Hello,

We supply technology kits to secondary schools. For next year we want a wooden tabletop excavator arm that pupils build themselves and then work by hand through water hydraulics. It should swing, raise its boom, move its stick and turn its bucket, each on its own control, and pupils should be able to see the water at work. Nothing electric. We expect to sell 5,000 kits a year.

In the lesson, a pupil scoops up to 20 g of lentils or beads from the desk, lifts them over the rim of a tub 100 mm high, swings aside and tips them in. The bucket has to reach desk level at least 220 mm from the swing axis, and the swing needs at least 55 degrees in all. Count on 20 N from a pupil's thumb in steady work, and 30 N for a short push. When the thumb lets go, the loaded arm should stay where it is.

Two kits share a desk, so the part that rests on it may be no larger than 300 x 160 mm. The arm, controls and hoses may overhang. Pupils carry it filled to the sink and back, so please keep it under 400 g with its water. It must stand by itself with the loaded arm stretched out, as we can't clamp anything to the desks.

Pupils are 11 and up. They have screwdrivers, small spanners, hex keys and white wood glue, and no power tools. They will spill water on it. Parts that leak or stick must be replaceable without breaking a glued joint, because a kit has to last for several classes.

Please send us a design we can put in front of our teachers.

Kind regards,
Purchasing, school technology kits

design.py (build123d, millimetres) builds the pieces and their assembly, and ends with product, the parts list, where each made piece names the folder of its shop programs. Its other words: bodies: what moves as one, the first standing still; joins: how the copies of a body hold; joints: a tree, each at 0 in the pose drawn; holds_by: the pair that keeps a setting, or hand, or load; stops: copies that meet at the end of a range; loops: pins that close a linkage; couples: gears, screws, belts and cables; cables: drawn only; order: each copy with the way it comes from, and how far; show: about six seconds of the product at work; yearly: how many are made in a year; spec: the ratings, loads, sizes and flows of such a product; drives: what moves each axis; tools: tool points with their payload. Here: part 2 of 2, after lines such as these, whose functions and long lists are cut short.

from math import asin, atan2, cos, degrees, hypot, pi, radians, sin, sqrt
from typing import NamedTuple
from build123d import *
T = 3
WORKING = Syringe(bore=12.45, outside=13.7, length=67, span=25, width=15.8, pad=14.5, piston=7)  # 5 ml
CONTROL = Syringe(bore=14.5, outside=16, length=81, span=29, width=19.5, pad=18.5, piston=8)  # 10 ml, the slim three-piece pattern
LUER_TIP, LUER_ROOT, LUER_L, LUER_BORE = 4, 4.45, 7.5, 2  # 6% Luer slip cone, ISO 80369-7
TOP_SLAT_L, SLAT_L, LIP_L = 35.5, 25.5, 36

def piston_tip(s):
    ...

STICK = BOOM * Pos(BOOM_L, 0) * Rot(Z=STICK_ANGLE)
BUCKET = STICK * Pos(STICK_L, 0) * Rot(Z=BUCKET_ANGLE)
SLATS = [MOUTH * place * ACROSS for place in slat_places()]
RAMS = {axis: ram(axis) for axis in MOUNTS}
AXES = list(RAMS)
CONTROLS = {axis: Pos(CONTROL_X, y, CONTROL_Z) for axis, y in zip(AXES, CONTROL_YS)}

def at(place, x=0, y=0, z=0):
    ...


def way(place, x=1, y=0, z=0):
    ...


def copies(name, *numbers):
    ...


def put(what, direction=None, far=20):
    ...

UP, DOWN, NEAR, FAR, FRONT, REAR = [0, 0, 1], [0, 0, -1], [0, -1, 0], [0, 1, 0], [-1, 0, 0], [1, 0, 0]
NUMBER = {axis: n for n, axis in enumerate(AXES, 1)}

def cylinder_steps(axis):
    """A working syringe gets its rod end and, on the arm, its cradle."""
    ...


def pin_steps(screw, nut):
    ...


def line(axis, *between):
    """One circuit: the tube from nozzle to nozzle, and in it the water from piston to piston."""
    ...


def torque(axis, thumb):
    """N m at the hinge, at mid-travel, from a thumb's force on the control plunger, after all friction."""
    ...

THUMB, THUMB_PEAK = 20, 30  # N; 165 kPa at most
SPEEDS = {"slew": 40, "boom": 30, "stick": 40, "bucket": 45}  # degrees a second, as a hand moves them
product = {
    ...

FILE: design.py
    # It pushes a rod out with 10.5 N (18 at peak) and draws it back by suction with 10 N at most.
    # Lifting 20 g with the stick out takes 14 N at full reach and 20 N up to 40 degrees above level; at the very top, where the
    # boom's lever has shrunk to 18 mm, it takes 27 N. Lowering the empty boom against its friction takes 21 kPa of suction.
    # Each drive is listed at its hinge with its torque at mid-travel
    "drives": [{"joint": axis, "by": [f"Barrel-{n}", f"Plunger-{n}"], "rated": torque(axis, THUMB), "peak": torque(axis, THUMB_PEAK),
                "speed": SPEEDS[axis]} for axis, n in NUMBER.items()],
    "tools": [{"on": "Bucket lip-1", "at": at(SLATS[3], LIP_L, 0, T / 2), "payload_kg": 0.02}],
    # Nothing is electric. The supply is the operator's thumb on four 10 ml syringes: water at 103 kPa, 165 at most.
    # Each feeds one 5 ml cylinder through its own 3 x 5 PVC tube, without a valve. Let go, an axis is held by its two pistons'
    # friction, WORKING_DRAG + CONTROL_DRAG x RATIO = 4.2 N at the rod; with 20 g the stick asks 2.8 N and the bucket 2.2.
    "cables": [
        *line("slew", ("frame", [126, -99, 13], [0, -1, -0.2]), ("frame", [102, -118, 8], [-1, 0.1, 0]),
              ("frame", [78, -92, 20], [0, 0.9, 0.5]), ("frame", [86, -66, 28], [0.6, 0.8, -0.1])),
        *line("boom", ("turret", [26, -4, 32], [0.55, -0.2, -0.8]), ("frame", [74, -20, 7], [1, -0.1, 0])),
        *line("stick", ("turret", [27, 3, 74], [0.2, 0.15, -1]), ("frame", [58, 24, 6], [1, 0.2, 0])),
        *line("bucket", ("stick", [-52, 0, 247.5], [1, 0, 0]), ("boom", [57, 40, 212], [0.8, 0.4, -0.5]),
              ("turret", [102, 64, 140], [0, 0, -1]), ("frame", [70, 40, 44], [0, 0, -1])),
    ],
    "order": [
        put("Base-1"),
        put(copies("Rack wall", 1, 2), UP, 30), put(copies("Rack end", 1, 2), UP, 35), put("Rack divider-1", UP, 30),
        put("Holder plate-1", UP), put("Holder screw-1", DOWN), put("Lock nut-9", UP), put("Holder wall-1", UP),
        {"group": "turret", "steps": [
            put("Turntable-1"), put("Crank screw-1", DOWN, 25), put("Lock nut-10", UP), put("Nylon washer-2", UP),
            {"group": "column", "steps": [put("Column foot-1"), put(copies("Column side", 1, 2), REAR, 30)]},
            put("@column", UP), put("Thrust washer-1", DOWN),
            put(copies("Foot nut", 1, 2, 3, 4), DOWN), put(copies("Foot screw", 1, 2, 3, 4), UP)]},
        put("@turret", UP, 30), put("Slew screw-1", DOWN, 25),
        put("Nylon washer-1", UP), put("Lock nut-8", UP), put("Column collar-1", REAR, 30),
        cylinder_steps("boom"), put("@boom cylinder", FRONT, 50), *pin_steps("Short screw-1", 5),
        cylinder_steps("stick"), put("@stick cylinder", way(RAMS["stick"].pivot, 0, 1), 40),
        {"group": "near boom", "steps": [put("Boom side-1"), put(["Stick stop-1", "Friction washer-1"], FAR)]}, put("@near boom", NEAR),
        {"group": "far boom", "steps": [put("Boom side-2"), put(["Stick stop-2", "Friction washer-2"], NEAR)]}, put("@far boom", FAR),
        put("Boom screw-1", NEAR, 50), put("Rubber washer-1", FAR), put("Nylon washer-3", FAR), put("Lock nut-7", FAR),
        {"group": "stick", "steps": [put("Stick side-2"), put(copies("Stick spacer", 1, 2), NEAR), put("Stick side-1", NEAR)]},
        put("@stick", way(STICK, 0, 1), 40),
        cylinder_steps("bucket"), put("@bucket cylinder", way(STICK, 0, 1), 40), *pin_steps("Long screw-2", 2),
        {"group": "bucket", "steps": [
            put("Bucket cheek-2"), *[put(slat, NEAR, 60) for slat in ("Top slat-1", "Bucket slat-1", "Bucket slat-2", "Bucket lip-1")],
            put("Bucket cheek-1", NEAR), put(copies("Bucket ear", 1, 2), way(BUCKET, -1), 30)]},
        put("@bucket", way(BUCKET), 50), *pin_steps("Long screw-3", 3),
        cylinder_steps("slew"),
        # Over a sink, each control syringe and its tube are filled free of air to the 10 ml mark; they go into the rack tube first.
        # No rod is pinned yet: each working piston is pushed home, which empties it of air, and only then takes its tube.
        *[put([f"Control barrel-{n}", f"Control plunger-{n}", f"Control piston-{n}"], REAR, 100) for n in NUMBER.values()],
        put("Rack lid-1", UP),
        # Each rod is then pumped out to its pin, whose lock nut is set to leave the rod end its side play between the spacers.
        put("@slew cylinder", UP, 30), put("Holder plate-2", UP), put("Lock nut-11", UP),
        put(copies("Boom spacer", 1, 2), way(RAMS["boom"].pin, 0, -1)), *pin_steps("Long screw-1", 1),
        put(copies("Tail spacer", 1, 2), way(RAMS["stick"].pin)), *pin_steps("Short screw-2", 6),
        put(copies("Ear spacer", 1, 2), way(RAMS["bucket"].pin)), *pin_steps("Long screw-4", 4),
    ],
    "show": [
        {"move": {"stick": 30, "bucket": 60}, "seconds": 1},
        {"move": {"boom": -42}, "seconds": 1},
        {"move": {"stick": 12, "bucket": 0}, "seconds": 1},
        {"move": {"boom": -5}, "seconds": 0.8},
        {"move": {"slew": -38}, "seconds": 0.8},
        {"move": {"stick": 36, "bucket": 66}, "seconds": 0.8},
        {"move": {"slew": 0, "boom": 0, "stick": 0, "bucket": 0}, "seconds": 1},
    ],
    "spec": {
        "grams": 275,
        "flows": [{"of": "water", "bar": 1.65, "bore": LUER_BORE, "in": at(CONTROLS[axis], piston_tip(CONTROL) + 5),
                   "out": at(RAMS[axis].flange, piston_tip(WORKING) + 5)} for axis in AXES],
    },
}
